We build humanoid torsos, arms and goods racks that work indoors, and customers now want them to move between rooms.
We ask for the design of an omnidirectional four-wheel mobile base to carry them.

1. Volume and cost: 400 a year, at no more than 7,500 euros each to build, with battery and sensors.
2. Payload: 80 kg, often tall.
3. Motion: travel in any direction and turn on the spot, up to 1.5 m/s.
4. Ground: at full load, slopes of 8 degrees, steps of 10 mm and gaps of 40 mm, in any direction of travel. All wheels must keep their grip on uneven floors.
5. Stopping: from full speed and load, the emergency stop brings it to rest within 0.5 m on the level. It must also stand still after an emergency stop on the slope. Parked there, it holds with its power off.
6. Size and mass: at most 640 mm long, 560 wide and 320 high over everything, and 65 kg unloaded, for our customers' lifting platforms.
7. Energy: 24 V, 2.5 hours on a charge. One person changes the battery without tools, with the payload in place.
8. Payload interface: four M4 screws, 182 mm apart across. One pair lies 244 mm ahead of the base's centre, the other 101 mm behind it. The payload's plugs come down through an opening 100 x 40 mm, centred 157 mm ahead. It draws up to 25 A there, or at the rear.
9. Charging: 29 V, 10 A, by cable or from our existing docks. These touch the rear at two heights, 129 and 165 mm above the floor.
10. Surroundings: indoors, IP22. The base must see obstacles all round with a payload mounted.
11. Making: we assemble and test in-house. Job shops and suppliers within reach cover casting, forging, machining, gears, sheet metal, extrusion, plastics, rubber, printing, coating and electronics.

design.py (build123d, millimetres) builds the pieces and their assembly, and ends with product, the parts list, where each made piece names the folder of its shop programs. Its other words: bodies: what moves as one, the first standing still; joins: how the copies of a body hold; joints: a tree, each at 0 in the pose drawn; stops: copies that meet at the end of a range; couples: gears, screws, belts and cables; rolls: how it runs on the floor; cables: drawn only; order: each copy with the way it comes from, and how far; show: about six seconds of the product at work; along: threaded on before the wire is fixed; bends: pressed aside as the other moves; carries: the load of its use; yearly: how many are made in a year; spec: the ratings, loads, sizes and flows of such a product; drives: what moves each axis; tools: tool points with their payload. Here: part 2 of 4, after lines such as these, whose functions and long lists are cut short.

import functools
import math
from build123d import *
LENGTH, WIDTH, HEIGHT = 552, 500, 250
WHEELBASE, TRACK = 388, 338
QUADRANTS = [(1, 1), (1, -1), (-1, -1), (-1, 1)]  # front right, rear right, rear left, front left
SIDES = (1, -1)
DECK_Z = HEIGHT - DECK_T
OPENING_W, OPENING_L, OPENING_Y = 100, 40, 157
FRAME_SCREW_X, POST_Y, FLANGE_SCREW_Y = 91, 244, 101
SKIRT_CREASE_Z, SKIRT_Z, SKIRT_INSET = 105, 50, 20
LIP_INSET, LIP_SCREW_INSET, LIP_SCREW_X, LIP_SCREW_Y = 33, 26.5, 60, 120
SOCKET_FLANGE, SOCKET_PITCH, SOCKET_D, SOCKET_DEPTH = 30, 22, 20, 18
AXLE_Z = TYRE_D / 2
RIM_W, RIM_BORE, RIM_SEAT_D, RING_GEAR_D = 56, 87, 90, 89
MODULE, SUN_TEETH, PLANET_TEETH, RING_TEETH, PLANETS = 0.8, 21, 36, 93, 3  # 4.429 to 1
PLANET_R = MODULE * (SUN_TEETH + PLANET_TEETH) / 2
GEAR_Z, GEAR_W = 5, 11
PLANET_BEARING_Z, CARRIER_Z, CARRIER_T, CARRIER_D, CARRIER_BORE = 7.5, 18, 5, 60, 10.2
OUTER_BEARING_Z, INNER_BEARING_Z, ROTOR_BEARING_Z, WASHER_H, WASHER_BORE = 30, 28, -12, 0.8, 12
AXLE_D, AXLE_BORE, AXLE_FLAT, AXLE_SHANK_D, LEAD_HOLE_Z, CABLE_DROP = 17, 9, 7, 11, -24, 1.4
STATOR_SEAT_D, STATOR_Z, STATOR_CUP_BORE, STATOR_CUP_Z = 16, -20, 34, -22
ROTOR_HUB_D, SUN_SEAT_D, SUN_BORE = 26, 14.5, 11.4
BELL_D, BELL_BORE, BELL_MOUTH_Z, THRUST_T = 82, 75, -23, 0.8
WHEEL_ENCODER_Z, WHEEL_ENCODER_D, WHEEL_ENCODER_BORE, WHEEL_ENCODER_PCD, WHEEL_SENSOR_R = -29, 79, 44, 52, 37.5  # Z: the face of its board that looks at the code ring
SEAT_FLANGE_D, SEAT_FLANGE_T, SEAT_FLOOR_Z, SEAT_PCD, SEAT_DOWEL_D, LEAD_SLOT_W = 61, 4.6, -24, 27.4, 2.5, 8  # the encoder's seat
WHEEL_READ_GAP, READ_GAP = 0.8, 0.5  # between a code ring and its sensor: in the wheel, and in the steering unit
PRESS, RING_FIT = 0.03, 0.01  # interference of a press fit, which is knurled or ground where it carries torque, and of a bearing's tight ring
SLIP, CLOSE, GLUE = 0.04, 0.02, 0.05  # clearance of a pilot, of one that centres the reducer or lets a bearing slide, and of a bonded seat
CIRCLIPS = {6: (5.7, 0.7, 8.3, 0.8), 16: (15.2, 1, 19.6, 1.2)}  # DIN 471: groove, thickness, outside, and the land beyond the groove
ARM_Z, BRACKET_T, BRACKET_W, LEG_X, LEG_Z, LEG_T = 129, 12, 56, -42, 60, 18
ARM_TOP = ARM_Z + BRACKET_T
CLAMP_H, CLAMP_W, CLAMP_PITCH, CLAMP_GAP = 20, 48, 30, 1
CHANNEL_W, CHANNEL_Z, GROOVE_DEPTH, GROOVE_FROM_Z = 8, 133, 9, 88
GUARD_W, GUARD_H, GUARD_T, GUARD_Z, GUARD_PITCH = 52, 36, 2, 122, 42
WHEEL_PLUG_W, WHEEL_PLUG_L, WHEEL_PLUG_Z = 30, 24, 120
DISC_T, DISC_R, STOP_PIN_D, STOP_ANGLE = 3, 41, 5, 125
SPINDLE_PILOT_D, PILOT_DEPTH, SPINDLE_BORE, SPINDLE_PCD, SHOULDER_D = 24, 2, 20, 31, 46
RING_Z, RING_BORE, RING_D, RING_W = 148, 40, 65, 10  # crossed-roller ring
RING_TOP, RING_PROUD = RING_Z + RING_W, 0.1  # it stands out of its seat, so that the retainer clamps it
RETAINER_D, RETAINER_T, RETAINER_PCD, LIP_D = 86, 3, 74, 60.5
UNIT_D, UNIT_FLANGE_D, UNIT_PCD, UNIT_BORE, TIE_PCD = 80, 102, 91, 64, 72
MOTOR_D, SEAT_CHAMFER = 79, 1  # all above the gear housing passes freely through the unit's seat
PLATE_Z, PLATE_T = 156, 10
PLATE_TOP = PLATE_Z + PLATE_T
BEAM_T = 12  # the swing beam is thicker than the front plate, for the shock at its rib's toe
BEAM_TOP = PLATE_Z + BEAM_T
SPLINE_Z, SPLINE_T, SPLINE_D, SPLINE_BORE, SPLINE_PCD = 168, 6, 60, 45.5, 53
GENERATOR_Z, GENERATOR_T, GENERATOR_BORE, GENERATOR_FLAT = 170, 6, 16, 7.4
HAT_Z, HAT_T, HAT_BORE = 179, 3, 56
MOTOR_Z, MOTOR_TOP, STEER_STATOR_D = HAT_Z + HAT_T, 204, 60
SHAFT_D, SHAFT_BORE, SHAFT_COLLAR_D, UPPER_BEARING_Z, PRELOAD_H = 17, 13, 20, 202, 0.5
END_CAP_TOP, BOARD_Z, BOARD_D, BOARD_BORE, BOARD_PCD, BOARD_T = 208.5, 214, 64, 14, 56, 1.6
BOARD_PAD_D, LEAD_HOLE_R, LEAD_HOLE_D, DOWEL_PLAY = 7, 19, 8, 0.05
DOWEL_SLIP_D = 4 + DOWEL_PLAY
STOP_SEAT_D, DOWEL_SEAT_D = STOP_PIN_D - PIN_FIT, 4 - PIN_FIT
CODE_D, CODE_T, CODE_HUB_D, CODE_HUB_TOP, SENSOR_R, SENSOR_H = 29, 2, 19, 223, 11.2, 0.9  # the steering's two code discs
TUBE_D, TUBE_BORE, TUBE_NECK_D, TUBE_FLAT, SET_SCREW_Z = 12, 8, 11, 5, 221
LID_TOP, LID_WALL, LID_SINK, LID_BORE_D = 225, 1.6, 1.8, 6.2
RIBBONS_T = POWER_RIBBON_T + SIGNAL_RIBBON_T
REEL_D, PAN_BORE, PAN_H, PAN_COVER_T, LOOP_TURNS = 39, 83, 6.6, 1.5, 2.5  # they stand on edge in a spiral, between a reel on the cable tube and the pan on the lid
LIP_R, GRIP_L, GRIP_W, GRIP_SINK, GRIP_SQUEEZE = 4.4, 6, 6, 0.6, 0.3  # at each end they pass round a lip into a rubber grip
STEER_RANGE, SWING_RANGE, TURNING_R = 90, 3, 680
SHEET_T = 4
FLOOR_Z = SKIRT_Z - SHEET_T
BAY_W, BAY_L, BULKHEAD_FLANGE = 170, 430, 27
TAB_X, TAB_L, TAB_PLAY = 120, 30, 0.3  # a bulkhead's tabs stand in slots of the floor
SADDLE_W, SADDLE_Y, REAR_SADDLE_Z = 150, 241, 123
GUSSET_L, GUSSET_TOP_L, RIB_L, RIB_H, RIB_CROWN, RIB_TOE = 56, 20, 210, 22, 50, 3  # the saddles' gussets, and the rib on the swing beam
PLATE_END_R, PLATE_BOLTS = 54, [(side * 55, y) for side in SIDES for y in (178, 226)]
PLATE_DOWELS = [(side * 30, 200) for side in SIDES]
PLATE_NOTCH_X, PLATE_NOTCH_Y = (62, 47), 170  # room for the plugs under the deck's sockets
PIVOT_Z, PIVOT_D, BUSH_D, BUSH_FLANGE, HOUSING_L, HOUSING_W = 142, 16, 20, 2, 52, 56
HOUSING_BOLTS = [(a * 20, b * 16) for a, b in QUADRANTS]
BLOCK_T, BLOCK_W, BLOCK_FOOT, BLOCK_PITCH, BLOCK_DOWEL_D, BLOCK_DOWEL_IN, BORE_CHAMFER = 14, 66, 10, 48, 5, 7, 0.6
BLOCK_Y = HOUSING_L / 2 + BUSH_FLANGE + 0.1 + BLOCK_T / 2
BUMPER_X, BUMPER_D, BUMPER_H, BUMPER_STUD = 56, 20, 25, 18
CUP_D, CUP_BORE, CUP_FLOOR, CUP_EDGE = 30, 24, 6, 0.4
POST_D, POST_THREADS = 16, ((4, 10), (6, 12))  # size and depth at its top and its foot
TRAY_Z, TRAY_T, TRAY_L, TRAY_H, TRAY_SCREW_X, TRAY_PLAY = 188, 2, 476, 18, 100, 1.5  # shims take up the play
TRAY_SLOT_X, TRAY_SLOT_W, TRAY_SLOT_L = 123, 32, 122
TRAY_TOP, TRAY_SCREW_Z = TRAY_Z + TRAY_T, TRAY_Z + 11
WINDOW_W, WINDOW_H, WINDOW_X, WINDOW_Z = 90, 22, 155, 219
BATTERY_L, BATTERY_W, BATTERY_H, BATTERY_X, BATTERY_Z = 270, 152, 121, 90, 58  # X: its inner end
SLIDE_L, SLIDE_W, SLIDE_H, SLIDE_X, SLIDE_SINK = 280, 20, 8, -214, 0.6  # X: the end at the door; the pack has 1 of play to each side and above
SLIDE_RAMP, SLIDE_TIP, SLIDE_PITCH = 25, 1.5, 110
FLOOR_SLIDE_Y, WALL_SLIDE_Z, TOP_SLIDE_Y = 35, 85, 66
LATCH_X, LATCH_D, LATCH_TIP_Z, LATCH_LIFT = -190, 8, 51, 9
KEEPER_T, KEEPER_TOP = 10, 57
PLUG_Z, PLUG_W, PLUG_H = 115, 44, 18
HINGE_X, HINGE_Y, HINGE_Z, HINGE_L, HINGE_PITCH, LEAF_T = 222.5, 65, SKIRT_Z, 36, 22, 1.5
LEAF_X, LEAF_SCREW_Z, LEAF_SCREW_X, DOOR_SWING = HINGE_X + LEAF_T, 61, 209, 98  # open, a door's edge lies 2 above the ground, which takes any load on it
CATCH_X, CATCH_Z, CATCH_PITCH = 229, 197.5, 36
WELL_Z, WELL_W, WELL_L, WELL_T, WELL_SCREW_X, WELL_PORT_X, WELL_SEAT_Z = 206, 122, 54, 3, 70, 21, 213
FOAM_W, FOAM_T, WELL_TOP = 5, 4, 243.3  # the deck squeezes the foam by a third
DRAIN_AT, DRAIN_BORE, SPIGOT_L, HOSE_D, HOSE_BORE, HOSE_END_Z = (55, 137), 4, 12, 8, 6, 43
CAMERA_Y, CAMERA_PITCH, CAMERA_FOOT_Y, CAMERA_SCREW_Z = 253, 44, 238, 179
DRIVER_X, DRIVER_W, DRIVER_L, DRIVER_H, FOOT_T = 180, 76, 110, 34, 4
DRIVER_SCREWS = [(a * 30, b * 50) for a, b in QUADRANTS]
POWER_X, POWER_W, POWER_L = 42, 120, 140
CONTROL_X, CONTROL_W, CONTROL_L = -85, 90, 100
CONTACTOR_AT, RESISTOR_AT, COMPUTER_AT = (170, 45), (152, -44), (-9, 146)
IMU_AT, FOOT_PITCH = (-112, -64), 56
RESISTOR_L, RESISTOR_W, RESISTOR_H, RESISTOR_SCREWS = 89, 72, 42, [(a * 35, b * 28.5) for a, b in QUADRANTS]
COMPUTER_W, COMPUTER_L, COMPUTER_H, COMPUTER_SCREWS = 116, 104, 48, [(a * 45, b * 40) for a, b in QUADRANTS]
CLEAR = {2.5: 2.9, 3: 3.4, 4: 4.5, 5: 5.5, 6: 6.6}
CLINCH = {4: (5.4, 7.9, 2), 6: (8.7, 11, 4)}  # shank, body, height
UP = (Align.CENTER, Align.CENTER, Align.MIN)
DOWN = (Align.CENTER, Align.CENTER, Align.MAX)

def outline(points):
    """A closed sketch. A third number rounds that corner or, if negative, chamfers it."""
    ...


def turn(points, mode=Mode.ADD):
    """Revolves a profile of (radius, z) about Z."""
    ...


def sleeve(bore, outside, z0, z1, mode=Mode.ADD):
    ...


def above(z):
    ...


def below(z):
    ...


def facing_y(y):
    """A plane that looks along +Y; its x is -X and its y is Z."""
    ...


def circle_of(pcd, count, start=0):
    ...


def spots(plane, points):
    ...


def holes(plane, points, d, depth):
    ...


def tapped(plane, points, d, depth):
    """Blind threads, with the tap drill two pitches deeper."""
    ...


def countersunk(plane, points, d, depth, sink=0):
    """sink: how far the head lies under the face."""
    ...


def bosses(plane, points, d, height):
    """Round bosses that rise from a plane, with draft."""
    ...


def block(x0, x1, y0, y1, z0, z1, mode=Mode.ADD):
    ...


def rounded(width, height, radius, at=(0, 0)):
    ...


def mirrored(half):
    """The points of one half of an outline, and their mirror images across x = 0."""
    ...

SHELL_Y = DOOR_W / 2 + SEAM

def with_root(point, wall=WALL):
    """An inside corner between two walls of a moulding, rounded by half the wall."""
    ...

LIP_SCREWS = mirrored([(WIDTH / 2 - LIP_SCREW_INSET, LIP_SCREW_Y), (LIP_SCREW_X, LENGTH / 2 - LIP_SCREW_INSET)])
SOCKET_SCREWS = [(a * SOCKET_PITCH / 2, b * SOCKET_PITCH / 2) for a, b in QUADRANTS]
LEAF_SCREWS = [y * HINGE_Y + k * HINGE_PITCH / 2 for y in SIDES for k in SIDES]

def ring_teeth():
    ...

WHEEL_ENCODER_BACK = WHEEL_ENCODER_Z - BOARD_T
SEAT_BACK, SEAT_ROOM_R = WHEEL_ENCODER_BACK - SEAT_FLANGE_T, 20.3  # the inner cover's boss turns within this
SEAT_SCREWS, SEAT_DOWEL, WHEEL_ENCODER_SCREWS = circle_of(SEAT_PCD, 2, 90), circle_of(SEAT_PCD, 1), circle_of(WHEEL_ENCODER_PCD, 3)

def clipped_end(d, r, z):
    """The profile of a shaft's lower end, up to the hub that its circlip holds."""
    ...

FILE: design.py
@functools.cache
def make_carrier():
    """Pressed on the axle's knurl. Its nose carries the wave washer, and stops the wheel before that is flat."""
    bore, nose, top, tip = CARRIER_BORE / 2, WASHER_BORE / 2 - 0.1, OUTER_BEARING_Z - WASHER_H, OUTER_BEARING_Z - 0.2
    with BuildPart() as carrier:
        turn([(bore, CARRIER_Z, -0.2), (CARRIER_D / 2, CARRIER_Z, -0.4), (CARRIER_D / 2, CARRIER_Z + CARRIER_T, -0.4), (9, CARRIER_Z + CARRIER_T), (9, top, -0.3), (nose, top), (nose, tip), (bore, tip)])
        holes(above(CARRIER_Z + CARRIER_T), circle_of(2 * PLANET_R, PLANETS), 6, CARRIER_T)
    return carrier.part


def ring_blank():
    r, bore = (RING_GEAR_D + 3 * PRESS) / 2, MODULE * (RING_TEETH / 2 - 1.2)
    return [(bore, GEAR_Z), (r, GEAR_Z, -0.5), (r, GEAR_Z + GEAR_W + 1, -0.5), (bore, GEAR_Z + GEAR_W + 1)]


@functools.cache
def make_ring_gear():
    with BuildPart() as ring:
        turn(ring_blank())
        extrude(above(GEAR_Z) * ring_teeth(), GEAR_W + 1, dir=(0, 0, 1), mode=Mode.SUBTRACT)
    return ring.part



LEG_BACK = LEG_X - LEG_T
LEG_FACE = Plane((LEG_BACK, 0, 0), x_dir=(0, -1, 0), z_dir=(-1, 0, 0))
CLAMP_SCREWS = [(LEG_X - LEG_T / 2, side * CLAMP_PITCH / 2) for side in SIDES]
CLAMP_Z = LEG_Z - CLAMP_GAP - CLAMP_H
GUARD_SCREWS = mirrored([(GUARD_PITCH / 2, GUARD_Z)])
SPINDLE_SCREWS, SPINDLE_DOWEL = circle_of(SPINDLE_PCD, 4, 45), circle_of(SPINDLE_PCD, 1)
RETAINER_SCREWS, STOP_PIN = circle_of(RETAINER_PCD, 4, 45), circle_of(RETAINER_PCD, 1)
UNIT_SCREWS, TIE_SCREWS = circle_of(UNIT_PCD, 4, 45), circle_of(TIE_PCD, 6)
SPLINE_SCREWS, LID_SCREWS = circle_of(SPLINE_PCD, 6), circle_of(BOARD_PCD, 3)
DISC_TOP, FLANGE_Z, BOARD_TOP = ARM_TOP + DISC_T, SPLINE_Z - SPLINE_T, BOARD_Z + BOARD_T
STATOR_SEAT_Z = MOTOR_Z + 8
SHAFT_SEAT = (26 + CLOSE) / 2  # a bearing 6803 slides in
ROTOR_CODE_TOP, OUTPUT_CODE_Z = BOARD_Z - SENSOR_H - READ_GAP, BOARD_TOP + SENSOR_H + READ_GAP


def bracket_section():
    nose = BRACKET_W / 2
    return [(LEG_BACK, LEG_Z), (LEG_X, LEG_Z), (LEG_X, ARM_Z - 5), (LEG_X + 5, ARM_Z), (nose, ARM_Z), (nose, ARM_TOP), (LEG_BACK, ARM_TOP)]


def axle_notch():
    return LEG_FACE * outline(mirrored([(AXLE_D / 2 + 0.05, LEG_Z - 5), (AXLE_D / 2 + 0.05, AXLE_Z + AXLE_FLAT, 3.5)]))


def plug_pocket(play=0.4):
    return LEG_FACE * rounded(WHEEL_PLUG_W + play, WHEEL_PLUG_L + play, CHANNEL_W / 2 + play / 2 + 0.3, (0, WHEEL_PLUG_Z))


@functools.cache
def make_wheel_bracket():
    """An L of extruded aluminium: the axle's flat bears in its foot, and the cable climbs in a groove, where its plug lies under the guard."""
    r, top = CHANNEL_W / 2, above(ARM_TOP)
    with BuildPart() as bracket:
        extrude(Plane.XZ * outline(bracket_section()), BRACKET_W / 2, both=True)
        holes(top, [(0, 0)], SPINDLE_PILOT_D, PILOT_DEPTH)
        extrude(top * rounded(-2 * LEG_BACK, CHANNEL_W, r, (LEG_BACK + r, 0)), CHANNEL_Z - ARM_TOP, mode=Mode.SUBTRACT)
        extrude(LEG_FACE * outline(mirrored([(r, ARM_TOP + r), (r, GROOVE_FROM_Z + r)])), -GROOVE_DEPTH, mode=Mode.SUBTRACT)
        holes(LEG_FACE, [(0, GROOVE_FROM_Z + r)], CHANNEL_W, GROOVE_DEPTH)
        extrude(plug_pocket(), -GROOVE_DEPTH, mode=Mode.SUBTRACT)
        extrude(axle_notch(), -LEG_T, mode=Mode.SUBTRACT)
        countersunk(below(ARM_Z), SPINDLE_SCREWS, 5, BRACKET_T)
        holes(top, SPINDLE_DOWEL, DOWEL_SLIP_D, BRACKET_T)
        tapped(below(LEG_Z), CLAMP_SCREWS, 6, 12)
        tapped(LEG_FACE, GUARD_SCREWS, 3, 7.5)
    return bracket.part


@functools.cache
def make_axle_clamp():
    with BuildPart() as clamp:
        extrude(LEG_FACE * outline(mirrored([(CLAMP_W / 2, CLAMP_Z + CLAMP_H), (CLAMP_W / 2, CLAMP_Z, 1)])), -LEG_T)
        holes(LEG_FACE, [(0, AXLE_Z)], AXLE_D, LEG_T)
        countersunk(below(CLAMP_Z), CLAMP_SCREWS, 6, CLAMP_H)
    return clamp.part


@functools.cache
def make_cable_guard():
    with BuildPart() as guard:
        extrude(rounded(GUARD_W, GUARD_H, 4), GUARD_T)
        holes(above(GUARD_T), mirrored([(GUARD_PITCH / 2, 0)]), CLEAR[3], GUARD_T)
    return guard.part


@functools.cache
def make_stop_disc():
    """Its sector meets the stop pin before the cable is harmed."""
    edge = math.radians(STOP_ANGLE) + math.asin(STOP_PIN_D / RETAINER_PCD)
    far = (2 * DISC_R * math.cos(edge), 2 * DISC_R * math.sin(edge))
    with BuildPart() as disc:
        with BuildSketch(above(ARM_TOP)):
            Circle(DISC_R)
            Polygon((0, 0), far, (far[0], -far[1]), align=None, mode=Mode.INTERSECT)
            Circle(SHOULDER_D / 2 + 1)
        extrude(amount=DISC_T)
        holes(above(DISC_TOP), [(0, 0)], SPINDLE_PILOT_D + 0.3, DISC_T)
        for places, width in ((SPINDLE_SCREWS, 5.2), (SPINDLE_DOWEL, 4.2)):
            for x, y in places:
                extrude(above(ARM_TOP) * rounded(SPINDLE_PCD / 2 + width, width, width / 2, (SPINDLE_PCD / 4, 0)).rotate(Axis.Z, math.degrees(math.atan2(y, x))), DISC_T, mode=Mode.SUBTRACT)
    return disc.part


@functools.cache
def make_spindle():
    bore, pilot, low, top = SPINDLE_BORE / 2, (SPINDLE_PILOT_D - SLIP) / 2, ARM_TOP - 1.5, RING_TOP - 0.2
    with BuildPart() as spindle:
        turn([(bore, low, -1), (pilot, low, -0.4), (pilot, DISC_TOP), (SHOULDER_D / 2, DISC_TOP, -0.4), (SHOULDER_D / 2, RING_Z), (RING_BORE / 2, RING_Z),
              (RING_BORE / 2, top, -0.5), (bore, top, -0.4)])
        holes(above(top), SPINDLE_SCREWS, CLEAR[5], top - DISC_TOP)
        holes(above(top), SPINDLE_DOWEL, DOWEL_SLIP_D, top - DISC_TOP)
    return spindle.part


@functools.cache
def make_retainer():
    with BuildPart() as ring:
        sleeve(LIP_D, RETAINER_D, RING_Z - RETAINER_T, RING_Z)
        countersunk(below(RING_Z - RETAINER_T), RETAINER_SCREWS, 3, RETAINER_T)
        holes(above(RING_Z), STOP_PIN, STOP_PIN_D + 0.3, RETAINER_T)
    return ring.part


@functools.cache
def make_gear_housing():
    r, flange, low = (UNIT_D - SLIP) / 2, UNIT_FLANGE_D / 2, RING_Z + RING_PROUD
    with BuildPart() as housing:
        turn([(RING_D / 2, low, -0.5), (flange, low, -0.5), (flange, PLATE_Z, -0.5), (r, PLATE_Z), (r, HAT_Z, -0.8), (UNIT_BORE / 2, HAT_Z, -0.4),
              (UNIT_BORE / 2, RING_TOP + 3), (LIP_D / 2, RING_TOP + 3), (LIP_D / 2, RING_TOP), (RING_D / 2, RING_TOP)])
        tapped(below(low), RETAINER_SCREWS, 3, 6)
        holes(below(RING_Z), STOP_PIN, STOP_SEAT_D, 6)
        holes(above(PLATE_Z), UNIT_SCREWS, 5, PLATE_Z - RING_Z)
        tapped(above(HAT_Z), TIE_SCREWS, 3, 7.5)
    return housing.part


@functools.cache
def make_output_flange():
    """Joins the circular spline, which it centres by its ground outside, to the spindle, and carries the cable tube."""
    pilot, spline, rim, low, top = (SPINDLE_BORE - CLOSE) / 2, (SPLINE_D + CLOSE) / 2, UNIT_BORE / 2 - 0.5, RING_TOP - 2.5, SPLINE_Z + 2.5
    seat, recess = TUBE_D / 2, SPLINE_Z - 1
    with BuildPart() as flange:
        turn([(TUBE_BORE / 2, low, -1), (pilot, low, -0.4), (pilot, RING_TOP), (SHOULDER_D / 2, RING_TOP, -0.3), (SHOULDER_D / 2, FLANGE_Z), (rim, FLANGE_Z, -0.4), (rim, top, -0.3),
              (spline, top, -0.4), (spline, SPLINE_Z), (12.5, SPLINE_Z), (12.5, recess), (seat, recess, -0.4), (seat, RING_TOP), (TUBE_BORE / 2, RING_TOP)])
        holes(above(SPLINE_Z), SPINDLE_SCREWS, 5, SPLINE_Z - RING_TOP)
        holes(above(SPLINE_Z), SPINDLE_DOWEL, DOWEL_SEAT_D, SPLINE_Z - RING_TOP)
        holes(above(SPLINE_Z), SPLINE_SCREWS, CLEAR[3], SPLINE_T)
    return flange.part


@functools.cache
def make_cable_tube():
    """Pressed home in the output flange. The code disc stands on its shoulder; its flat takes the disc's set screw, and turns the cable's reel."""
    bore, seat, shank, neck = TUBE_BORE / 2, (TUBE_D + PRESS) / 2, TUBE_D / 2 - 0.05, (TUBE_NECK_D - CLOSE) / 2
    with BuildPart() as tube:
        turn([(bore, RING_TOP), (seat, RING_TOP, -0.4), (seat, SPLINE_Z - 1), (shank, SPLINE_Z), (shank, OUTPUT_CODE_Z), (neck, OUTPUT_CODE_Z), (neck, LID_TOP, -0.3), (bore, LID_TOP)])
        block(TUBE_FLAT, TUBE_D, -TUBE_D, TUBE_D, SET_SCREW_Z - 2, LID_TOP, Mode.SUBTRACT)
    return tube.part


@functools.cache
def make_motor_housing():
    """A wave washer on its lip preloads both bearings, and holds the rotor up against the end cap."""
    r, pilot, seat, low, lip = MOTOR_D / 2, (HAT_BORE - SLIP) / 2, (STEER_STATOR_D + GLUE) / 2, MOTOR_Z - 2, MOTOR_Z - PRELOAD_H
    with BuildPart() as housing:
        turn([(11, low), (pilot, low, -0.4), (pilot, MOTOR_Z), (r, MOTOR_Z, -0.4), (r, MOTOR_TOP, -0.4), (seat, MOTOR_TOP, -0.5), (seat, STATOR_SEAT_Z), (seat - 1.5, STATOR_SEAT_Z),
              (seat - 1.5, MOTOR_Z + 5), (SHAFT_SEAT, MOTOR_Z + 5, -0.4), (SHAFT_SEAT, lip), (11, lip)])
        holes(above(MOTOR_TOP), TIE_SCREWS, CLEAR[3], MOTOR_TOP - MOTOR_Z)
    return housing.part


@functools.cache
def make_rotor_shaft():
    """The wave generator's hub is keyed by a flat, between a shoulder and a circlip."""
    r, bore, collar, seat, shoulder = (SHAFT_D + RING_FIT) / 2, SHAFT_BORE / 2, SHAFT_COLLAR_D / 2, (GENERATOR_BORE - CLOSE) / 2, GENERATOR_Z + GENERATOR_T
    end = clipped_end(GENERATOR_BORE, seat, GENERATOR_Z)
    with BuildPart() as shaft:
        turn([(bore, end[0][1]), *end, (seat, shoulder), (r, shoulder, -0.2), (r, MOTOR_Z + 5), (collar, MOTOR_Z + 5, -0.3), (collar, UPPER_BEARING_Z, -0.3), (r, UPPER_BEARING_Z),
              (r, ROTOR_CODE_TOP, -0.4), (bore, ROTOR_CODE_TOP)])
        block(GENERATOR_FLAT, collar, -collar, collar, SPLINE_Z - 1, shoulder, Mode.SUBTRACT)
    return shaft.part


@functools.cache
def make_end_cap():
    """The board stands on three pads only, where it has no copper."""
    r, pilot, floor = MOTOR_D / 2, (STEER_STATOR_D + GLUE - SLIP) / 2, UPPER_BEARING_Z + 5
    with BuildPart() as cap:
        turn([(SHAFT_SEAT, UPPER_BEARING_Z, -0.4), (pilot, UPPER_BEARING_Z, -0.4), (pilot, MOTOR_TOP), (r, MOTOR_TOP, -0.4), (r, END_CAP_TOP, -0.4), (11, END_CAP_TOP), (11, floor), (SHAFT_SEAT, floor)])
        with Locations(*spots(above(END_CAP_TOP), LID_SCREWS)):
            Cylinder(BOARD_PAD_D / 2, BOARD_Z - END_CAP_TOP, align=UP)
        holes(above(END_CAP_TOP), TIE_SCREWS, CLEAR[3], END_CAP_TOP - MOTOR_TOP)
        holes(above(END_CAP_TOP), [(0, LEAD_HOLE_R)], LEAD_HOLE_D, END_CAP_TOP - UPPER_BEARING_Z)
        tapped(above(BOARD_Z), LID_SCREWS, 3, 8)
    return cap.part


@functools.cache
def make_steering_board():
    with BuildPart() as board:
        sleeve(BOARD_BORE, BOARD_D, 0, BOARD_T)
        holes(above(BOARD_T), LID_SCREWS, 3.2, BOARD_T)
    return board.part


PAN_Z, PAN_TOP, PAN_R = LID_TOP - LID_WALL, LID_TOP + PAN_H, PAN_BORE / 2 + LID_WALL
LIP_Y = LIP_R + RIBBONS_T / 2 + 0.2
REEL_LIP_X, PAN_LIP_X = (math.sqrt(r ** 2 - LIP_Y ** 2) for r in (REEL_D / 2 - LIP_R, PAN_BORE / 2 + LIP_R))  # each lip runs smoothly into its wall
REEL_GRIP_X, PAN_GRIP_X = REEL_LIP_X - GRIP_L / 2 - 1.5, -PAN_LIP_X - GRIP_L / 2 - 2.5
PAN_SCREWS = [(x, side * y) for x, y in ((-PAN_LIP_X, LIP_Y), (0, PAN_BORE / 2 + 4)) for side in SIDES]


def cable_gate(lip_x, grip_x, foot, top):
    """Two round lips in a gap of the wall, with a way between them, and the pocket that squeezes a grip on the flat cables."""
    way = math.copysign(1, grip_x - lip_x)
    end = grip_x + way * (GRIP_L / 2 + 1.4)
    extrude(above(LID_TOP) * outline([(0, 0), (2 * lip_x, -2 * LIP_Y), (2 * lip_x, 2 * LIP_Y)]), PAN_H, mode=Mode.SUBTRACT)
    bosses(above(foot), [(lip_x, side * LIP_Y) for side in SIDES], 2 * LIP_R, top - foot)
    extrude(above(foot) * rounded(abs(end - lip_x), GRIP_W + 2 * LID_WALL, 1, ((end + lip_x) / 2, 0)), top - foot, taper=1)
    extrude(above(LID_TOP) * rounded(abs(end - lip_x) + 12, 2 * (LIP_Y - LIP_R) + 0.1, 0.5, ((end + lip_x) / 2 - 5 * way, 0)), PAN_H, taper=-1, mode=Mode.SUBTRACT)
    extrude(above(LID_TOP - GRIP_SINK) * rounded(GRIP_L + 0.1, GRIP_W - GRIP_SQUEEZE - 0.15, 0.3, (grip_x, 0)), PAN_H + GRIP_SINK, taper=-0.6, mode=Mode.SUBTRACT)


def lid_room():
    r = BOARD_D / 2 - LID_WALL
    with BuildPart() as room:
        turn([(0, BOARD_TOP), (r, BOARD_TOP), with_root((r - 0.2, PAN_Z), LID_WALL), (0, PAN_Z)])
        extrude(above(BOARD_TOP) * rounded(20, 17, 1, (-r, 0)), PAN_Z - BOARD_TOP, taper=1)  # for the supply's plug
        extrude(above(BOARD_TOP) * rounded(16, 8, 1, (0, r)), 6.5, taper=1)  # for the motor's plug
    return room.part


@functools.cache
def make_steering_lid():
    """Its skirt shuts the board in; on it stands the pan in which the wheel's flat cables coil and uncoil."""
    r, bore, seat = BOARD_D / 2, PAN_BORE / 2, LID_TOP - LID_SINK
    with BuildPart() as lid:
        turn([(0, BOARD_TOP), (r - 0.2, BOARD_TOP), with_root((r, PAN_Z), LID_WALL), (PAN_R + 0.2, PAN_Z), (PAN_R, PAN_TOP), (bore + 0.1, PAN_TOP), with_root((bore, LID_TOP), LID_WALL), (0, LID_TOP)])
        add(lid_room(), mode=Mode.SUBTRACT)
        bosses(below(PAN_Z), LID_SCREWS, 7.2, PAN_Z - BOARD_TOP)
        bosses(below(PAN_Z), LID_SCREWS, 9, LID_SINK)
        bosses(above(PAN_Z), PAN_SCREWS[2:], 6.5, PAN_TOP - PAN_Z)
        cable_gate(-PAN_LIP_X, PAN_GRIP_X, PAN_Z, PAN_TOP)
        with Locations(*spots(above(BOARD_TOP), LID_SCREWS)):
            Cone(1.8, 1.65, seat - BOARD_TOP, align=UP, mode=Mode.SUBTRACT)
        with Locations(*spots(above(PAN_Z), PAN_SCREWS)):
            Cone(1.1, 1.25, PAN_TOP - PAN_Z, align=UP, mode=Mode.SUBTRACT)
        holes(above(LID_TOP), LID_SCREWS, LID_BORE_D, LID_SINK)
        holes(above(LID_TOP), [(0, 0)], REEL_D + 1, LID_WALL)
    return lid.part


@functools.cache
def make_cable_reel():
    """Keyed on the tube's flat, between the code disc's hub and the pan's cover: the cables turn with the tube as far as its grip."""
    r, top = REEL_D / 2, PAN_TOP - 0.3
    with BuildPart() as reel:
        turn([(0, CODE_HUB_TOP), (r, CODE_HUB_TOP), (r - 0.15, top), (r - LID_WALL, top), with_root((r - LID_WALL - 0.15, LID_TOP), LID_TOP - CODE_HUB_TOP), (0, LID_TOP)])
        cable_gate(REEL_LIP_X, REEL_GRIP_X, LID_TOP, top)
        with Locations(*spots(above(LID_TOP), [(REEL_LIP_X + 0.4, side * (LIP_Y + 0.3)) for side in SIDES])):
            Cone(2, 2.15, top - LID_TOP, align=UP, mode=Mode.SUBTRACT)
        with BuildSketch(above(CODE_HUB_TOP)):
            Circle(TUBE_NECK_D / 2 + 0.05)
            with Locations((TUBE_FLAT + 0.05, 0)):
                Rectangle(TUBE_D, TUBE_D, align=(Align.MIN, Align.CENTER), mode=Mode.SUBTRACT)
        extrude(amount=LID_TOP - CODE_HUB_TOP, mode=Mode.SUBTRACT)
    return reel.part


@functools.cache
def make_pan_cover():
    with BuildPart() as cover:
        with BuildSketch():
            Circle(PAN_R)
            add(rounded(11, 2 * PAN_SCREWS[2][1] + 11, 5))
            add(rounded(-PAN_GRIP_X + GRIP_L / 2 + 1.5, 2 * LIP_Y + 11, 4, ((PAN_GRIP_X - GRIP_L / 2 - 1.5) / 2, 0)))
        extrude(amount=PAN_COVER_T)
        holes(above(PAN_COVER_T), PAN_SCREWS, CLEAR[3], PAN_COVER_T)
    return cover.part



AXLE_Y = WHEELBASE / 2
BULKHEAD_Y = BAY_W / 2 + SHEET_T
SLIDE_SCREWS, TOP_SLIDE_SHIFT = [(k - 1.5) * SLIDE_PITCH for k in range(3)], -TRAY_L / 2 - SLIDE_X  # the upper slides begin with the tray
WALL_HOLES = [(x, WALL_SLIDE_Z) for x in (*SLIDE_SCREWS, -SLIDE_SCREWS[0])]  # one bulkhead serves both sides
TOP_SLIDE_NUTS = [(x + TOP_SLIDE_SHIFT, side * TOP_SLIDE_Y) for side in SIDES for x in SLIDE_SCREWS]
FEET = [(0, side * FOOT_PITCH / 2) for side in SIDES]
BAY_SCREWS = [(x + u, y + v) for (x, y), feet in ((CONTACTOR_AT, FEET), (RESISTOR_AT, RESISTOR_SCREWS)) for u, v in feet]

FLOOR_EDGE_X, KEEPER_X = HINGE_X - 5.5, LATCH_X - LATCH_D / 2 - 0.5
BLOCK_BOLTS = [(a * BLOCK_PITCH / 2, AXLE_Y + b * BLOCK_Y) for a, b in QUADRANTS]
BLOCK_DOWELS = [(0, AXLE_Y + side * BLOCK_Y) for side in SIDES]
BUMPERS = mirrored([(BUMPER_X, AXLE_Y)])
WELL_SCREWS, CAMERA_FEET = mirrored([(WELL_SCREW_X, OPENING_Y)]), mirrored([(CAMERA_PITCH / 2, CAMERA_FOOT_Y)])
WELL_PORTS = mirrored([(WELL_PORT_X, OPENING_Y)])
WELL_INSERTS = [(x + u, y + v) for x, y in WELL_PORTS for u, v in SOCKET_SCREWS]
WINDOWS = [(k * WINDOW_X, WINDOW_Z) for k in (-1, 0, 1)]
TRAY_NUTS = [(side * DRIVER_X + x, y) for side in SIDES for x, y in DRIVER_SCREWS] + [(a * CATCH_X, b * CATCH_PITCH / 2) for a, b in QUADRANTS]
PLUG_SCREWS, PLUG_CONTACTS = mirrored([(PLUG_W / 2 + 8, PLUG_Z)]), mirrored([(12, PLUG_Z)])
STOP_X = BATTERY_X + 5


def board_holes(width, length):
    return [(a * (width / 2 - 5), b * (length / 2 - 5)) for a, b in QUADRANTS]


STANDOFFS = [(at + x, y) for at, size in ((POWER_X, (POWER_W, POWER_L)), (CONTROL_X, (CONTROL_W, CONTROL_L))) for x, y in board_holes(*size)]


def fourfold(quarter):
    """An outline from its front right quarter, given clockwise."""
    return mirrored(quarter + [(p[0], -p[1], *p[2:]) for p in quarter[::-1]])


@functools.cache
def make_floor():
    end, ear, door = LENGTH / 2 - SKIRT_INSET - 1, WIDTH / 2 - SKIRT_INSET - 1, FLOOR_EDGE_X
    spine, bay, top = SADDLE_W / 2 + 17, BULKHEAD_Y + 9, above(SKIRT_Z)
    with BuildPart() as floor:
        extrude(above(FLOOR_Z) * outline(fourfold([(spine, end, 4), (spine, bay, 45), (door - 22, bay, 6), (door - 12, LIP_SCREW_Y + 9, 4), (ear, LIP_SCREW_Y + 9, 3),
                                                   (ear, SHELL_Y + 1, 3), (door, SHELL_Y + 1, 2)])), SHEET_T)
        holes(top, LIP_SCREWS + [(x, -y) for x, y in LIP_SCREWS] + [(COMPUTER_AT[0] + x, COMPUTER_AT[1] + y) for x, y in COMPUTER_SCREWS], CLEAR[4], SHEET_T)
        holes(top, [DRAIN_AT], HOSE_D + 0.5, SHEET_T)
        block(-door, KEEPER_X, -KEEPER_T / 2 - 0.1, KEEPER_T / 2 + 0.1, FLOOR_Z, SKIRT_Z, Mode.SUBTRACT)
        with Locations(*spots(top, [(a * TAB_X, b * (BAY_W + SHEET_T) / 2) for a, b in QUADRANTS])):
            Box(TAB_L + TAB_PLAY, SHEET_T + TAB_PLAY, SHEET_T, align=DOWN, mode=Mode.SUBTRACT)
        holes(top, [(side * LEAF_SCREW_X, y) for side in SIDES for y in LEAF_SCREWS], CLEAR[3], SHEET_T)
        holes(top, [(x, side * FLOOR_SLIDE_Y) for side in SIDES for x in SLIDE_SCREWS] + BAY_SCREWS, 4, SHEET_T)
    return floor.part


def angle_section(x, y, leg_x, leg_y, t):
    """A bent angle with its outer corner at (x, y); the legs' signs say which way they run."""
    tx, ty = math.copysign(t, leg_x), math.copysign(t, leg_y)
    return outline([(x, y, 2 * t), (x + leg_x, y), (x + leg_x, y + ty), (x + tx, y + ty, t), (x + tx, y + leg_y), (x, y + leg_y)])


def channel_section(width, base, leg, t):
    """A bent channel whose web lies at base; a negative leg points down."""
    ty = math.copysign(t, leg)
    return outline(mirrored([(width / 2, base, 2 * t), (width / 2, base + leg), (width / 2 - t, base + leg), (width / 2 - t, base + ty, t)])[:4]
                   + [(t - width / 2, base + ty, t), (t - width / 2, base + leg), (-width / 2, base + leg), (-width / 2, base, 2 * t)])


@functools.cache
def make_bulkhead():
    """One wall of the battery bay; the deck lies on its flange."""
    face = facing_y(BULKHEAD_Y)
    with BuildPart() as wall:
        extrude(Plane.YZ * angle_section(BAY_W / 2, DECK_Z, BULKHEAD_FLANGE, SKIRT_Z - DECK_Z, SHEET_T), BAY_L / 2, both=True)
        for side in SIDES:
            block(side * TAB_X - TAB_L / 2, side * TAB_X + TAB_L / 2, BAY_W / 2, BULKHEAD_Y, FLOOR_Z + 0.5, SKIRT_Z)
        for at in WINDOWS:
            extrude(face * rounded(WINDOW_W, WINDOW_H, 8, at), -SHEET_T, mode=Mode.SUBTRACT)
        holes(face, WALL_HOLES, 4, SHEET_T)
        holes(face, mirrored([(TRAY_SCREW_X, TRAY_SCREW_Z)]), CLEAR[4], SHEET_T)
        holes(above(DECK_Z), mirrored([(FRAME_SCREW_X, FLANGE_SCREW_Y)]), CLINCH[4][0], SHEET_T)
    return wall.part


def saddle(top, nuts):
    with BuildPart() as channel:
        extrude(facing_y(BULKHEAD_Y) * channel_section(SADDLE_W, top, SKIRT_Z - top, SHEET_T), SADDLE_Y - BULKHEAD_Y)
        holes(above(top), nuts, CLINCH[6][0], SHEET_T)
    return channel.part


SADDLE_WINDOW_Y = BULKHEAD_Y + 26
SADDLE_WINDOWS = [(0, SADDLE_WINDOW_Y), (0, OPENING_Y)]


@functools.cache
def make_front_saddle():
    with BuildPart() as channel:
        add(saddle(PLATE_Z, PLATE_BOLTS))
        holes(above(PLATE_Z), PLATE_DOWELS, 6.4, SHEET_T)
        holes(above(PLATE_Z), [DRAIN_AT], HOSE_D + 1, SHEET_T)
        for at in SADDLE_WINDOWS:
            extrude(above(PLATE_Z) * rounded(WINDOW_W, WINDOW_H, 8, at), -SHEET_T, mode=Mode.SUBTRACT)
    return channel.part


@functools.cache
def make_rear_saddle():
    with BuildPart() as channel:
        add(saddle(REAR_SADDLE_Z, BLOCK_BOLTS + BUMPERS))
        holes(above(REAR_SADDLE_Z), BLOCK_DOWELS, BLOCK_DOWEL_D + DOWEL_PLAY, SHEET_T)
    return channel.part


@functools.cache
def make_saddle_gusset():
    """Laps a saddle's side and stands against the bulkhead from floor to flange, so that the axle's moment goes to floor, tray and deck, and doesn't bend the wall."""
    y, top, snipe = BULKHEAD_Y, DECK_Z - SHEET_T, -SHEET_T - 1
    with BuildPart() as gusset:
        extrude(Plane.YZ * outline([(y, SKIRT_Z, snipe), (y + GUSSET_TOP_L, SKIRT_Z), (y + GUSSET_L, REAR_SADDLE_Z - 30, 10), (y + GUSSET_L, REAR_SADDLE_Z, 20), (y + GUSSET_TOP_L, top), (y, top, snipe)]), SHEET_T / 2, both=True)
    return gusset.part


@functools.cache
def make_battery_stop():
    face = Plane.YZ.offset(STOP_X + SHEET_T)
    with BuildPart() as plate:
        extrude(face * outline(mirrored([(PLUG_W + 6, SKIRT_Z), (PLUG_W - 4, PLUG_Z + PLUG_H + 2, 6)])), -SHEET_T)
        extrude(face * rounded(PLUG_W + 1, PLUG_H + 1, 3, (0, PLUG_Z)), -SHEET_T, mode=Mode.SUBTRACT)
        holes(face, PLUG_SCREWS, CLEAR[3], SHEET_T)
    return plate.part


@functools.cache
def make_latch_keeper():
    """A ramp that lifts the latch's bolt as the pack goes in, and a square face that holds it."""
    with BuildPart() as keeper:
        extrude(Plane.XZ * outline([(-FLOOR_EDGE_X, FLOOR_Z), (KEEPER_X, FLOOR_Z), (KEEPER_X, KEEPER_TOP), (KEEPER_X - 2, KEEPER_TOP), (-FLOOR_EDGE_X, SKIRT_Z - 1)]), KEEPER_T / 2, both=True)
    return keeper.part


@functools.cache
def make_battery_slide():
    """Six of them guide the pack from below, the sides and above; each begins with a ramp."""
    end = SLIDE_X + SLIDE_L
    with BuildPart() as rail:
        extrude(Plane.XZ * outline([(SLIDE_X, 0), (end, 0), (end, SLIDE_H), (SLIDE_X + SLIDE_RAMP, SLIDE_H), (SLIDE_X, SLIDE_TIP)]), SLIDE_W / 2, both=True)
        countersunk(above(SLIDE_H), [(x, 0) for x in SLIDE_SCREWS], 4, SLIDE_H, SLIDE_SINK)
    return rail.part


def unit_seats(y, t=PLATE_T):
    for side in SIDES:
        seat = Plane((side * TRACK / 2, y, PLATE_Z + t))
        holes(seat, [(0, 0)], UNIT_D, t)
        with Locations(seat.offset(-t)):
            Cone(UNIT_D / 2 + SEAT_CHAMFER, UNIT_D / 2, SEAT_CHAMFER, align=UP, mode=Mode.SUBTRACT)
        holes(seat, UNIT_SCREWS, CLEAR[5], t)


@functools.cache
def make_front_plate():
    end, r, top = TRACK / 2 + PLATE_END_R, PLATE_END_R, above(PLATE_TOP)
    with BuildPart() as plate:
        extrude(top * outline(mirrored([(PLATE_NOTCH_X[1], PLATE_NOTCH_Y, 8), (PLATE_NOTCH_X[0], AXLE_Y - r, 5), (end, AXLE_Y - r, r - 4), (end, AXLE_Y + r, r - 4),
                                        (FRAME_SCREW_X + 24, AXLE_Y + r, 10), (FRAME_SCREW_X + 12, POST_Y + 14, 6)])), -PLATE_T)
        unit_seats(AXLE_Y)
        holes(top, PLATE_BOLTS + mirrored([(FRAME_SCREW_X, POST_Y)]), CLEAR[6], PLATE_T)
        holes(top, PLATE_DOWELS, 6, PLATE_T)
        holes(top, WELL_SCREWS + CAMERA_FEET, 4, PLATE_T)
    return plate.part


@functools.cache
def make_swing_beam():
    end, r = TRACK / 2 + PLATE_END_R, PLATE_END_R
    with BuildPart() as beam:
        extrude(above(BEAM_TOP) * outline(fourfold([(BUMPER_X + 14, HOUSING_L / 2, 30), (TRACK / 2 - r, r, 30), (end, r, r - 4)])), -BEAM_T)
        unit_seats(0, BEAM_T)
        holes(above(BEAM_TOP), HOUSING_BOLTS, CLEAR[6], BEAM_T)
        with Locations(above(BEAM_TOP)):
            Box(TAB_L + TAB_PLAY, PLATE_T + TAB_PLAY, BEAM_T, align=DOWN, mode=Mode.SUBTRACT)
    return beam.part


@functools.cache
def make_beam_rib():
    """Stands by its tab on the beam's waist, and makes a T of it."""
    half = [(TAB_L / 2, BEAM_TOP - BEAM_T / 2), (TAB_L / 2, BEAM_TOP), (RIB_L / 2, BEAM_TOP), (RIB_L / 2, BEAM_TOP + RIB_TOE), (RIB_CROWN / 2, BEAM_TOP + RIB_H, 40)]
    with BuildPart() as rib:
        extrude(Plane.XZ * outline(mirrored(half)), PLATE_T / 2, both=True)
    return rib.part


def pivot_housing_section():
    low = PIVOT_Z - BUSH_D / 2 - 4
    return mirrored([(HOUSING_W / 2, PLATE_Z), (HOUSING_W / 2, PIVOT_Z - 4), (BUSH_D / 2 + 4, low)])


@functools.cache
def make_pivot_housing():
    with BuildPart() as housing:
        extrude(facing_y(0) * outline(pivot_housing_section()), HOUSING_L / 2, both=True)
        holes(facing_y(HOUSING_L / 2), [(0, PIVOT_Z)], BUSH_D, HOUSING_L)
        tapped(above(PLATE_Z), HOUSING_BOLTS, 6, 14)
    return housing.part


def pivot_block_outline():
    foot, r = REAR_SADDLE_Z + BLOCK_FOOT, PIVOT_D - 1
    return outline(mirrored([(BLOCK_W / 2, REAR_SADDLE_Z), (BLOCK_W / 2, foot, 1), (r, foot, 3.5), (r, PIVOT_Z + r, r - 1)]))


@functools.cache
def make_pivot_block():
    with BuildPart() as pillow:
        extrude(facing_y(0) * pivot_block_outline(), BLOCK_T / 2, both=True)
        holes(facing_y(BLOCK_T / 2), [(0, PIVOT_Z)], PIVOT_D, BLOCK_T)
        chamfer([e for e in pillow.edges().filter_by(GeomType.CIRCLE) if e.is_closed], BORE_CHAMFER)
        holes(below(REAR_SADDLE_Z), [(0, 0)], BLOCK_DOWEL_D, BLOCK_DOWEL_IN)
        holes(above(REAR_SADDLE_Z + BLOCK_FOOT), mirrored([(BLOCK_PITCH / 2, 0)]), CLEAR[6], BLOCK_FOOT)
    return pillow.part


PIN_GRIP, PIN_HEAD, PIN_AF, PIN_TAIL = 2 * BLOCK_Y + BLOCK_T, 7, 22, 20.5


def pivot_pin_profile(stock=0):
    """A shoulder bolt: its washer seats on the shoulder, so that the nut can't squeeze the blocks onto the bushes."""
    r, end = (PIVOT_D - SLIP) / 2 + stock, PIN_GRIP + PIN_TAIL
    return [(0, -PIN_HEAD), (PIN_AF, -PIN_HEAD), (PIN_AF, 0), (r, 0), (r, PIN_GRIP, -0.4 - stock), (6, PIN_GRIP), (6, end, -1), (0, end)]


@functools.cache
def make_pivot_pin():
    with BuildPart() as pin:
        turn(pivot_pin_profile())
        with BuildSketch(above(-PIN_HEAD)):
            RegularPolygon(PIN_AF / 2, 6, major_radius=False)
        extrude(amount=2 * PIN_GRIP, mode=Mode.INTERSECT)
    return pin.part


@functools.cache
def make_buffer_cup():
    """The swing's hard stop: the beam lands on its rim when the buffer inside has given a millimetre."""
    swing, r, bore = math.radians(SWING_RANGE), CUP_D / 2, CUP_BORE / 2
    top = round(PIVOT_Z + (PLATE_Z - PIVOT_Z) / math.cos(swing) - (BUMPER_X + r - CUP_EDGE) * math.tan(swing) - REAR_SADDLE_Z, 1)
    with BuildPart() as cup:
        turn([(CLEAR[6] / 2, 0), (r, 0, -CUP_EDGE), (r, top, -CUP_EDGE), (bore, top, -CUP_EDGE), (bore, CUP_FLOOR), (CLEAR[6] / 2, CUP_FLOOR)])
    return cup.part


@functools.cache
def make_deck_post():
    with BuildPart() as post:
        turn([(0, PLATE_TOP), (POST_D / 2, PLATE_TOP, -0.5), (POST_D / 2, DECK_Z, -0.5), (0, DECK_Z)])
        tapped(above(DECK_Z), [(0, 0)], *POST_THREADS[0])
        tapped(below(PLATE_TOP), [(0, 0)], *POST_THREADS[1])
    return post.part


@functools.cache
def make_tray():
    top = above(TRAY_TOP)
    with BuildPart() as tray:
        extrude(Plane.YZ * channel_section(BAY_W - 2 * TRAY_PLAY, TRAY_Z, TRAY_H, TRAY_T), TRAY_L / 2, both=True)
        extrude(top * rounded(TRAY_SLOT_W, TRAY_SLOT_L, 8, (TRAY_SLOT_X, 0)), -TRAY_T, mode=Mode.SUBTRACT)
        holes(top, STANDOFFS, 4.2, TRAY_T)
        holes(top, TRAY_NUTS + TOP_SLIDE_NUTS, CLINCH[4][0], TRAY_T)
        holes(facing_y(BAY_W), mirrored([(TRAY_SCREW_X, TRAY_SCREW_Z)]), CLINCH[4][0], 2 * BAY_W)
    return tray.part


def well_outline(grow):
    return rounded(WELL_W + 2 * grow, WELL_L + 2 * grow, WELL_T + 2 + grow, (0, OPENING_Y))


@functools.cache
def make_connector_well():
    """A tight box under the deck's opening. The sockets stand on pads, and what drips in leaves by a spigot."""
    floor = WELL_Z + WELL_T
    with BuildPart() as well:
        extrude(above(WELL_Z) * well_outline(0), WELL_TOP - WELL_Z)
        extrude(above(WELL_TOP) * well_outline(FOAM_W - WELL_T), -WELL_T)
        extrude(above(WELL_Z) * rounded(2 * WELL_SCREW_X + 12, 12, 6, (0, OPENING_Y)), WELL_T)
        extrude(above(floor) * well_outline(-WELL_T), WELL_TOP - floor, mode=Mode.SUBTRACT)
        for at in WELL_PORTS:
            extrude(above(floor) * rounded(SOCKET_FLANGE + 2, SOCKET_FLANGE + 2, 5, at), WELL_SEAT_Z - floor)
        with Locations((*DRAIN_AT, WELL_Z)):
            Cone(HOSE_BORE / 2 - 0.1, HOSE_BORE / 2 + 0.3, SPIGOT_L, align=DOWN)
        holes(above(floor), [DRAIN_AT], DRAIN_BORE, WELL_T + SPIGOT_L)
        holes(above(WELL_SEAT_Z), WELL_PORTS, SOCKET_D + 0.5, WELL_SEAT_Z - WELL_Z)
        holes(above(WELL_SEAT_Z), WELL_INSERTS, 4, 6)  # heat-set inserts M3
        holes(above(floor), WELL_SCREWS, CLEAR[4], WELL_T)
    return well.part


@functools.cache
def make_camera_bracket():
    with BuildPart() as bracket:
        extrude(Plane.YZ * angle_section(CAMERA_Y, PLATE_TOP, -23, 21, TRAY_T), CAMERA_PITCH / 2 + 9, both=True)
        holes(above(PLATE_TOP + TRAY_T), CAMERA_FEET, CLEAR[4], TRAY_T)
        holes(facing_y(CAMERA_Y), mirrored([(CAMERA_PITCH / 2, CAMERA_SCREW_Z)]), CLEAR[3], TRAY_T)
    return bracket.part


def bare_board(width, length):
    with BuildPart() as board:
        extrude(rounded(width, length, 3), BOARD_T)
        holes(above(BOARD_T), board_holes(width, length), 3.2, BOARD_T)
    return board.part


@functools.cache
def make_power_board():
    return bare_board(POWER_W, POWER_L)


@functools.cache
def make_controller_board():
    return bare_board(CONTROL_W, CONTROL_L)



HEADS = {"ISO4762": {2.5: (4.5, 2.5), 3: (5.5, 3), 4: (7, 4), 5: (8.5, 5), 6: (10, 6)}, "ISO7380": {3: (5.7, 1.65), 4: (7.6, 2.2)}, "TAPPING": {2.9: (5.5, 2.4)},
         "ISO10642": {3: (6.72, 1.86), 4: (8.96, 2.48), 5: (11.2, 3.1), 6: (13.44, 3.72)}}
BEARINGS = {"6903": (17, 30, 7), "6000": (10, 26, 8), "6801": (12, 21, 5), "626": (6, 19, 6), "6803": (17, 26, 5)}


@functools.cache
def make_screw(name):
    standard, size = name.split()
    d, length = map(float, size.lstrip("M").split("x"))
    across, high = HEADS[standard][d]
    r, head, sunk = d / 2, across / 2, standard == "ISO10642"
    top = [(r, -high), (head, 0)] if sunk else [(r, 0), (head, 0), (head, high, -0.1 * d)] if standard == "ISO4762" else [(r, 0), (head, 0), (head, 0.2 * high), (0.8 * head, 0.65 * high), (0.45 * head, high)]
    with BuildPart() as screw:
        turn([(0, -length), (r, -length, -0.12 * d), *top, (0, top[-1][1])])
        with BuildSketch(above(top[-1][1])):
            RegularPolygon((0.38 if standard == "ISO4762" else 0.3) * d, 6, major_radius=False)
        extrude(amount=-0.55 * high, mode=Mode.SUBTRACT)
    return screw.part


@functools.cache
def make_ring(bore, outside, z0, z1):
    with BuildPart() as ring:
        sleeve(bore, outside, z0, z1)
    return ring.part


def make_inner_ring(number):
    bore, outside, width = BEARINGS[number]
    return make_ring(bore, bore + 0.32 * (outside - bore), 0, width)


def make_outer_ring(number):
    bore, outside, width = BEARINGS[number]
    return make_ring(bore + 0.32 * (outside - bore) + 0.5, outside, 0, width)


@functools.cache
def make_dowel(d, length):
    with BuildPart() as pin:
        turn([(0, 0), (d / 2, 0, -d / 10), (d / 2, length, -d / 10), (0, length)])
    return pin.part


@functools.cache
def make_set_screw(d, length):
    with BuildPart() as screw:
        turn([(0, -length), (d / 2, -length, -0.12 * d), (d / 2, 0), (0, 0)])
        with BuildSketch():
            RegularPolygon(d / 4, 6, major_radius=False)
        extrude(amount=-d / 2, mode=Mode.SUBTRACT)
    return screw.part


@functools.cache
def make_nut(d, across, high):
    with BuildPart() as nut:
        with BuildSketch():
            RegularPolygon(across / 2, 6, major_radius=False)
            Circle(d / 2, mode=Mode.SUBTRACT)
        extrude(amount=high)
    return nut.part


@functools.cache
def make_locknut():
    with BuildPart() as nut:
        add(make_nut(12, 18, 10.8))
        sleeve(12, 16.9, 10.8, 14.4)
    return nut.part


@functools.cache
def make_clinch_nut(d):
    shank, body, high = CLINCH[d]
    with BuildPart() as nut:
        turn([(d / 2, -0.9), (shank / 2, -0.9), (shank / 2, 0), (body / 2, 0), (body / 2, high), (d / 2, high)])
    return nut.part


@functools.cache
def make_o_ring():
    with BuildPart() as ring:
        Torus((87 + 1.5) / 2, 0.75)
    return ring.part


@functools.cache
def make_circlip(d):
    groove, thick, outside, _ = CIRCLIPS[d]
    with BuildPart() as clip:
        sleeve(groove, outside, -thick, 0)
        block(-outside, 0, -d / 16, d / 16, -thick, 0, Mode.SUBTRACT)
    return clip.part


def coils(count, r0, r1, z0, z1, width):
    with Locations((0, 0, (z0 + z1) / 2)), PolarLocations((r0 + r1) / 2, count):
        Box(r1 - r0, width, z1 - z0)


@functools.cache
def make_hub_stator():
    """18 wound teeth on a steel cup, whose web is drilled for the encoder's seat."""
    cup, web = STATOR_CUP_BORE / 2, ROTOR_BEARING_Z - 1
    with BuildPart() as stator:
        turn([(STATOR_SEAT_D / 2, STATOR_Z), (cup, STATOR_Z), (cup, STATOR_CUP_Z), (23.5, STATOR_CUP_Z), (23.5, -6), (cup, -6), (cup, web), (STATOR_SEAT_D / 2, web)])
        coils(18, 23, 32, -26, -2, 7)
        sleeve(63, 69, STATOR_CUP_Z, -6)
        holes(above(web), SEAT_SCREWS, 2.5, web - STATOR_Z)
        holes(above(web), SEAT_DOWEL, SEAT_DOWEL_D + CLOSE, web - STATOR_Z)
    return stator.part


@functools.cache
def make_magnet_bell():
    """A steel cup with 20 magnets."""
    with BuildPart() as bell:
        turn([(ROTOR_HUB_D / 2, 0), (BELL_BORE / 2, 0), (BELL_BORE / 2, BELL_MOUTH_Z), (BELL_D / 2, BELL_MOUTH_Z), (BELL_D / 2, 3, -1), (ROTOR_HUB_D / 2, 3)])
        coils(20, 35, BELL_BORE / 2 + 0.1, -22, -6, 9.5)
    return bell.part


@functools.cache
def make_wheel_code_ring():
    """A multipole track on a steel ring, centred in the bell's mouth; it faces the encoder's board."""
    pilot, face, inner, outer = (BELL_BORE - GLUE) / 2, WHEEL_ENCODER_Z + SENSOR_H + WHEEL_READ_GAP, WHEEL_SENSOR_R - 2, WHEEL_SENSOR_R + 2
    with BuildPart() as ring:
        turn([(inner, face), (outer, face), (outer, BELL_MOUTH_Z), (pilot, BELL_MOUTH_Z), (pilot, BELL_MOUTH_Z + 0.8, -0.3), (inner, BELL_MOUTH_Z + 0.8)])
    return ring.part


@functools.cache
def make_wheel_encoder():
    """The board, with its sensors under the code ring, and a key in its bore, on which the lead's socket stands."""
    bore, key = WHEEL_ENCODER_BORE / 2, (LEAD_SLOT_W - DOWEL_PLAY) / 2
    with BuildPart() as board:
        sleeve(WHEEL_ENCODER_BORE, WHEEL_ENCODER_D, WHEEL_ENCODER_BACK, WHEEL_ENCODER_Z)
        block(-bore - 1, -SEAT_ROOM_R, -key, key, WHEEL_ENCODER_BACK, WHEEL_ENCODER_Z)
        block(-bore, -SEAT_ROOM_R, 0.5 - key, key - 0.5, WHEEL_ENCODER_Z, LEAD_HOLE_Z)
        with Locations((0, 0, WHEEL_ENCODER_Z)), PolarLocations(WHEEL_SENSOR_R, 4, 150, 48):
            Box(3, 3, SENSOR_H, align=UP)
        holes(above(WHEEL_ENCODER_Z), WHEEL_ENCODER_SCREWS, 3.2, BOARD_T)
    return board.part


@functools.cache
def make_wheel_plug():
    """Both halves, mated."""
    with BuildPart() as plug:
        extrude(plug_pocket(0).translate((GROOVE_DEPTH, 0, 0)), GROOVE_DEPTH - 0.2)
        block(LEG_BACK, LEG_BACK + 0.7, -WHEEL_PLUG_W, WHEEL_PLUG_W, WHEEL_PLUG_Z - 0.25, WHEEL_PLUG_Z + 0.25, Mode.SUBTRACT)
    return plug.part


@functools.cache
def make_steering_stator():
    with BuildPart() as stator:
        sleeve(54, STEER_STATOR_D, STATOR_SEAT_Z, STATOR_SEAT_Z + 9)
        coils(12, 19.2, 27.4, STATOR_SEAT_Z - 2.5, STATOR_SEAT_Z + 11.5, 8.5)
        sleeve(36, 40, STATOR_SEAT_Z, STATOR_SEAT_Z + 9)
    return stator.part


@functools.cache
def make_circular_spline():
    with BuildPart() as spline:
        sleeve(SPLINE_BORE, SPLINE_D, SPLINE_Z, SPLINE_Z + SPLINE_T)
        holes(below(SPLINE_Z), SPLINE_SCREWS, 3, SPLINE_T)
    return spline.part


@functools.cache
def make_flexspline():
    r, low, pilot = SPLINE_BORE / 2 - 0.2, SPLINE_Z + 1.5, (UNIT_BORE - CLOSE) / 2
    with BuildPart() as hat:
        turn([(r - 0.6, low), (r, low), (r, HAT_Z - 0.8), (HAT_BORE / 2, HAT_Z - 0.8), (HAT_BORE / 2, HAT_Z - 2), (pilot, HAT_Z - 2, -0.4), (pilot, HAT_Z), (MOTOR_D / 2, HAT_Z),
              (MOTOR_D / 2, MOTOR_Z), (HAT_BORE / 2, MOTOR_Z), (HAT_BORE / 2, HAT_Z - 0.2), (r - 0.6, HAT_Z - 0.2)])
        holes(above(MOTOR_Z), TIE_SCREWS, CLEAR[3], HAT_T)
    return hat.part


@functools.cache
def make_wave_generator():
    """Its Oldham hub takes up what the motor's pilots leave of offset."""
    with BuildPart() as generator:
        turn([(GENERATOR_BORE / 2, GENERATOR_Z), (SPLINE_BORE / 2 - 0.9, GENERATOR_Z, -0.5), (SPLINE_BORE / 2 - 0.9, GENERATOR_Z + GENERATOR_T), (GENERATOR_BORE / 2, GENERATOR_Z + GENERATOR_T)])
        block(GENERATOR_FLAT + CLOSE, GENERATOR_BORE, -GENERATOR_BORE / 2, GENERATOR_BORE / 2, GENERATOR_Z, GENERATOR_Z + GENERATOR_T)
    return generator.part


@functools.cache
def make_rotor_code_disc():
    """Its hub stands on the upper bearing, which sets the gap to the sensor."""
    bore, hub, low, back = (SHAFT_D + GLUE) / 2, CODE_HUB_D / 2 + 0.4, UPPER_BEARING_Z + 5, ROTOR_CODE_TOP - CODE_T
    with BuildPart() as disc:
        turn([(bore, low), (hub, low), (hub, back), (CODE_D / 2, back), (CODE_D / 2, ROTOR_CODE_TOP), (bore, ROTOR_CODE_TOP)])
    return disc.part


SET_SCREW, SET_SCREW_HOLE = (Plane.YZ.offset(x).location * Pos(0, SET_SCREW_Z) for x in (TUBE_FLAT + 4, CODE_HUB_D / 2))


@functools.cache
def make_output_code_disc():
    """It stands on the tube's shoulder, which sets the gap to the sensor."""
    bore, hub, back = TUBE_NECK_D / 2, CODE_HUB_D / 2, OUTPUT_CODE_Z + CODE_T
    with BuildPart() as disc:
        turn([(bore, OUTPUT_CODE_Z, -0.1), (CODE_D / 2, OUTPUT_CODE_Z), (CODE_D / 2, back), (hub, back), (hub, CODE_HUB_TOP), (bore, CODE_HUB_TOP)])
        holes(Plane(SET_SCREW_HOLE), [(0, 0)], 3, hub)
    return disc.part


@functools.cache
def make_bush():
    with BuildPart() as bush:
        turn([(PIVOT_D / 2, -20), (BUSH_D / 2, -20, -0.5), (BUSH_D / 2, 0), (13, 0), (13, BUSH_FLANGE), (PIVOT_D / 2, BUSH_FLANGE)])
    return bush.part


@functools.cache
def make_bumper():
    with BuildPart() as bumper:
        turn([(0, -BUMPER_STUD), (3, -BUMPER_STUD), (3, 0), (BUMPER_D / 2, 0), (BUMPER_D / 2, BUMPER_H, 1), (0, BUMPER_H)])
    return bumper.part


@functools.cache
def make_spacer():
    with BuildPart() as spacer:
        with BuildSketch():
            RegularPolygon(3.5, 6, major_radius=False)
        extrude(amount=WELL_Z - PLATE_TOP)
        Cylinder(2, 8, align=DOWN)
        holes(above(WELL_Z - PLATE_TOP), [(0, 0)], 4, 10)
    return spacer.part


@functools.cache
def make_grommet(width, height, t):
    with BuildPart() as grommet:
        extrude(rounded(width, height, 8), -t)
        for z in (0, -t - 1):
            extrude(above(z) * rounded(width + 2, height + 2, 9), 1)
        extrude(above(1) * rounded(width - 2, height - 2, 7), -t - 2, mode=Mode.SUBTRACT)
    return grommet.part


@functools.cache
def make_well_seal():
    """Drawn as thick as it is sold."""
    with BuildPart() as foam:
        extrude(above(WELL_TOP) * well_outline(FOAM_W - WELL_T), FOAM_T)
        extrude(above(WELL_TOP) * well_outline(-WELL_T), FOAM_T, mode=Mode.SUBTRACT)
    return foam.part


@functools.cache
def make_tray_shim():
    """Its slot hangs over the screw."""
    with BuildPart() as shim:
        extrude(rounded(16, 14, 1), -TRAY_PLAY)
        extrude(rounded(CLEAR[4], 20, 2, (0, CLEAR[4] / 2 - 10)), -TRAY_PLAY, mode=Mode.SUBTRACT)
    return shim.part
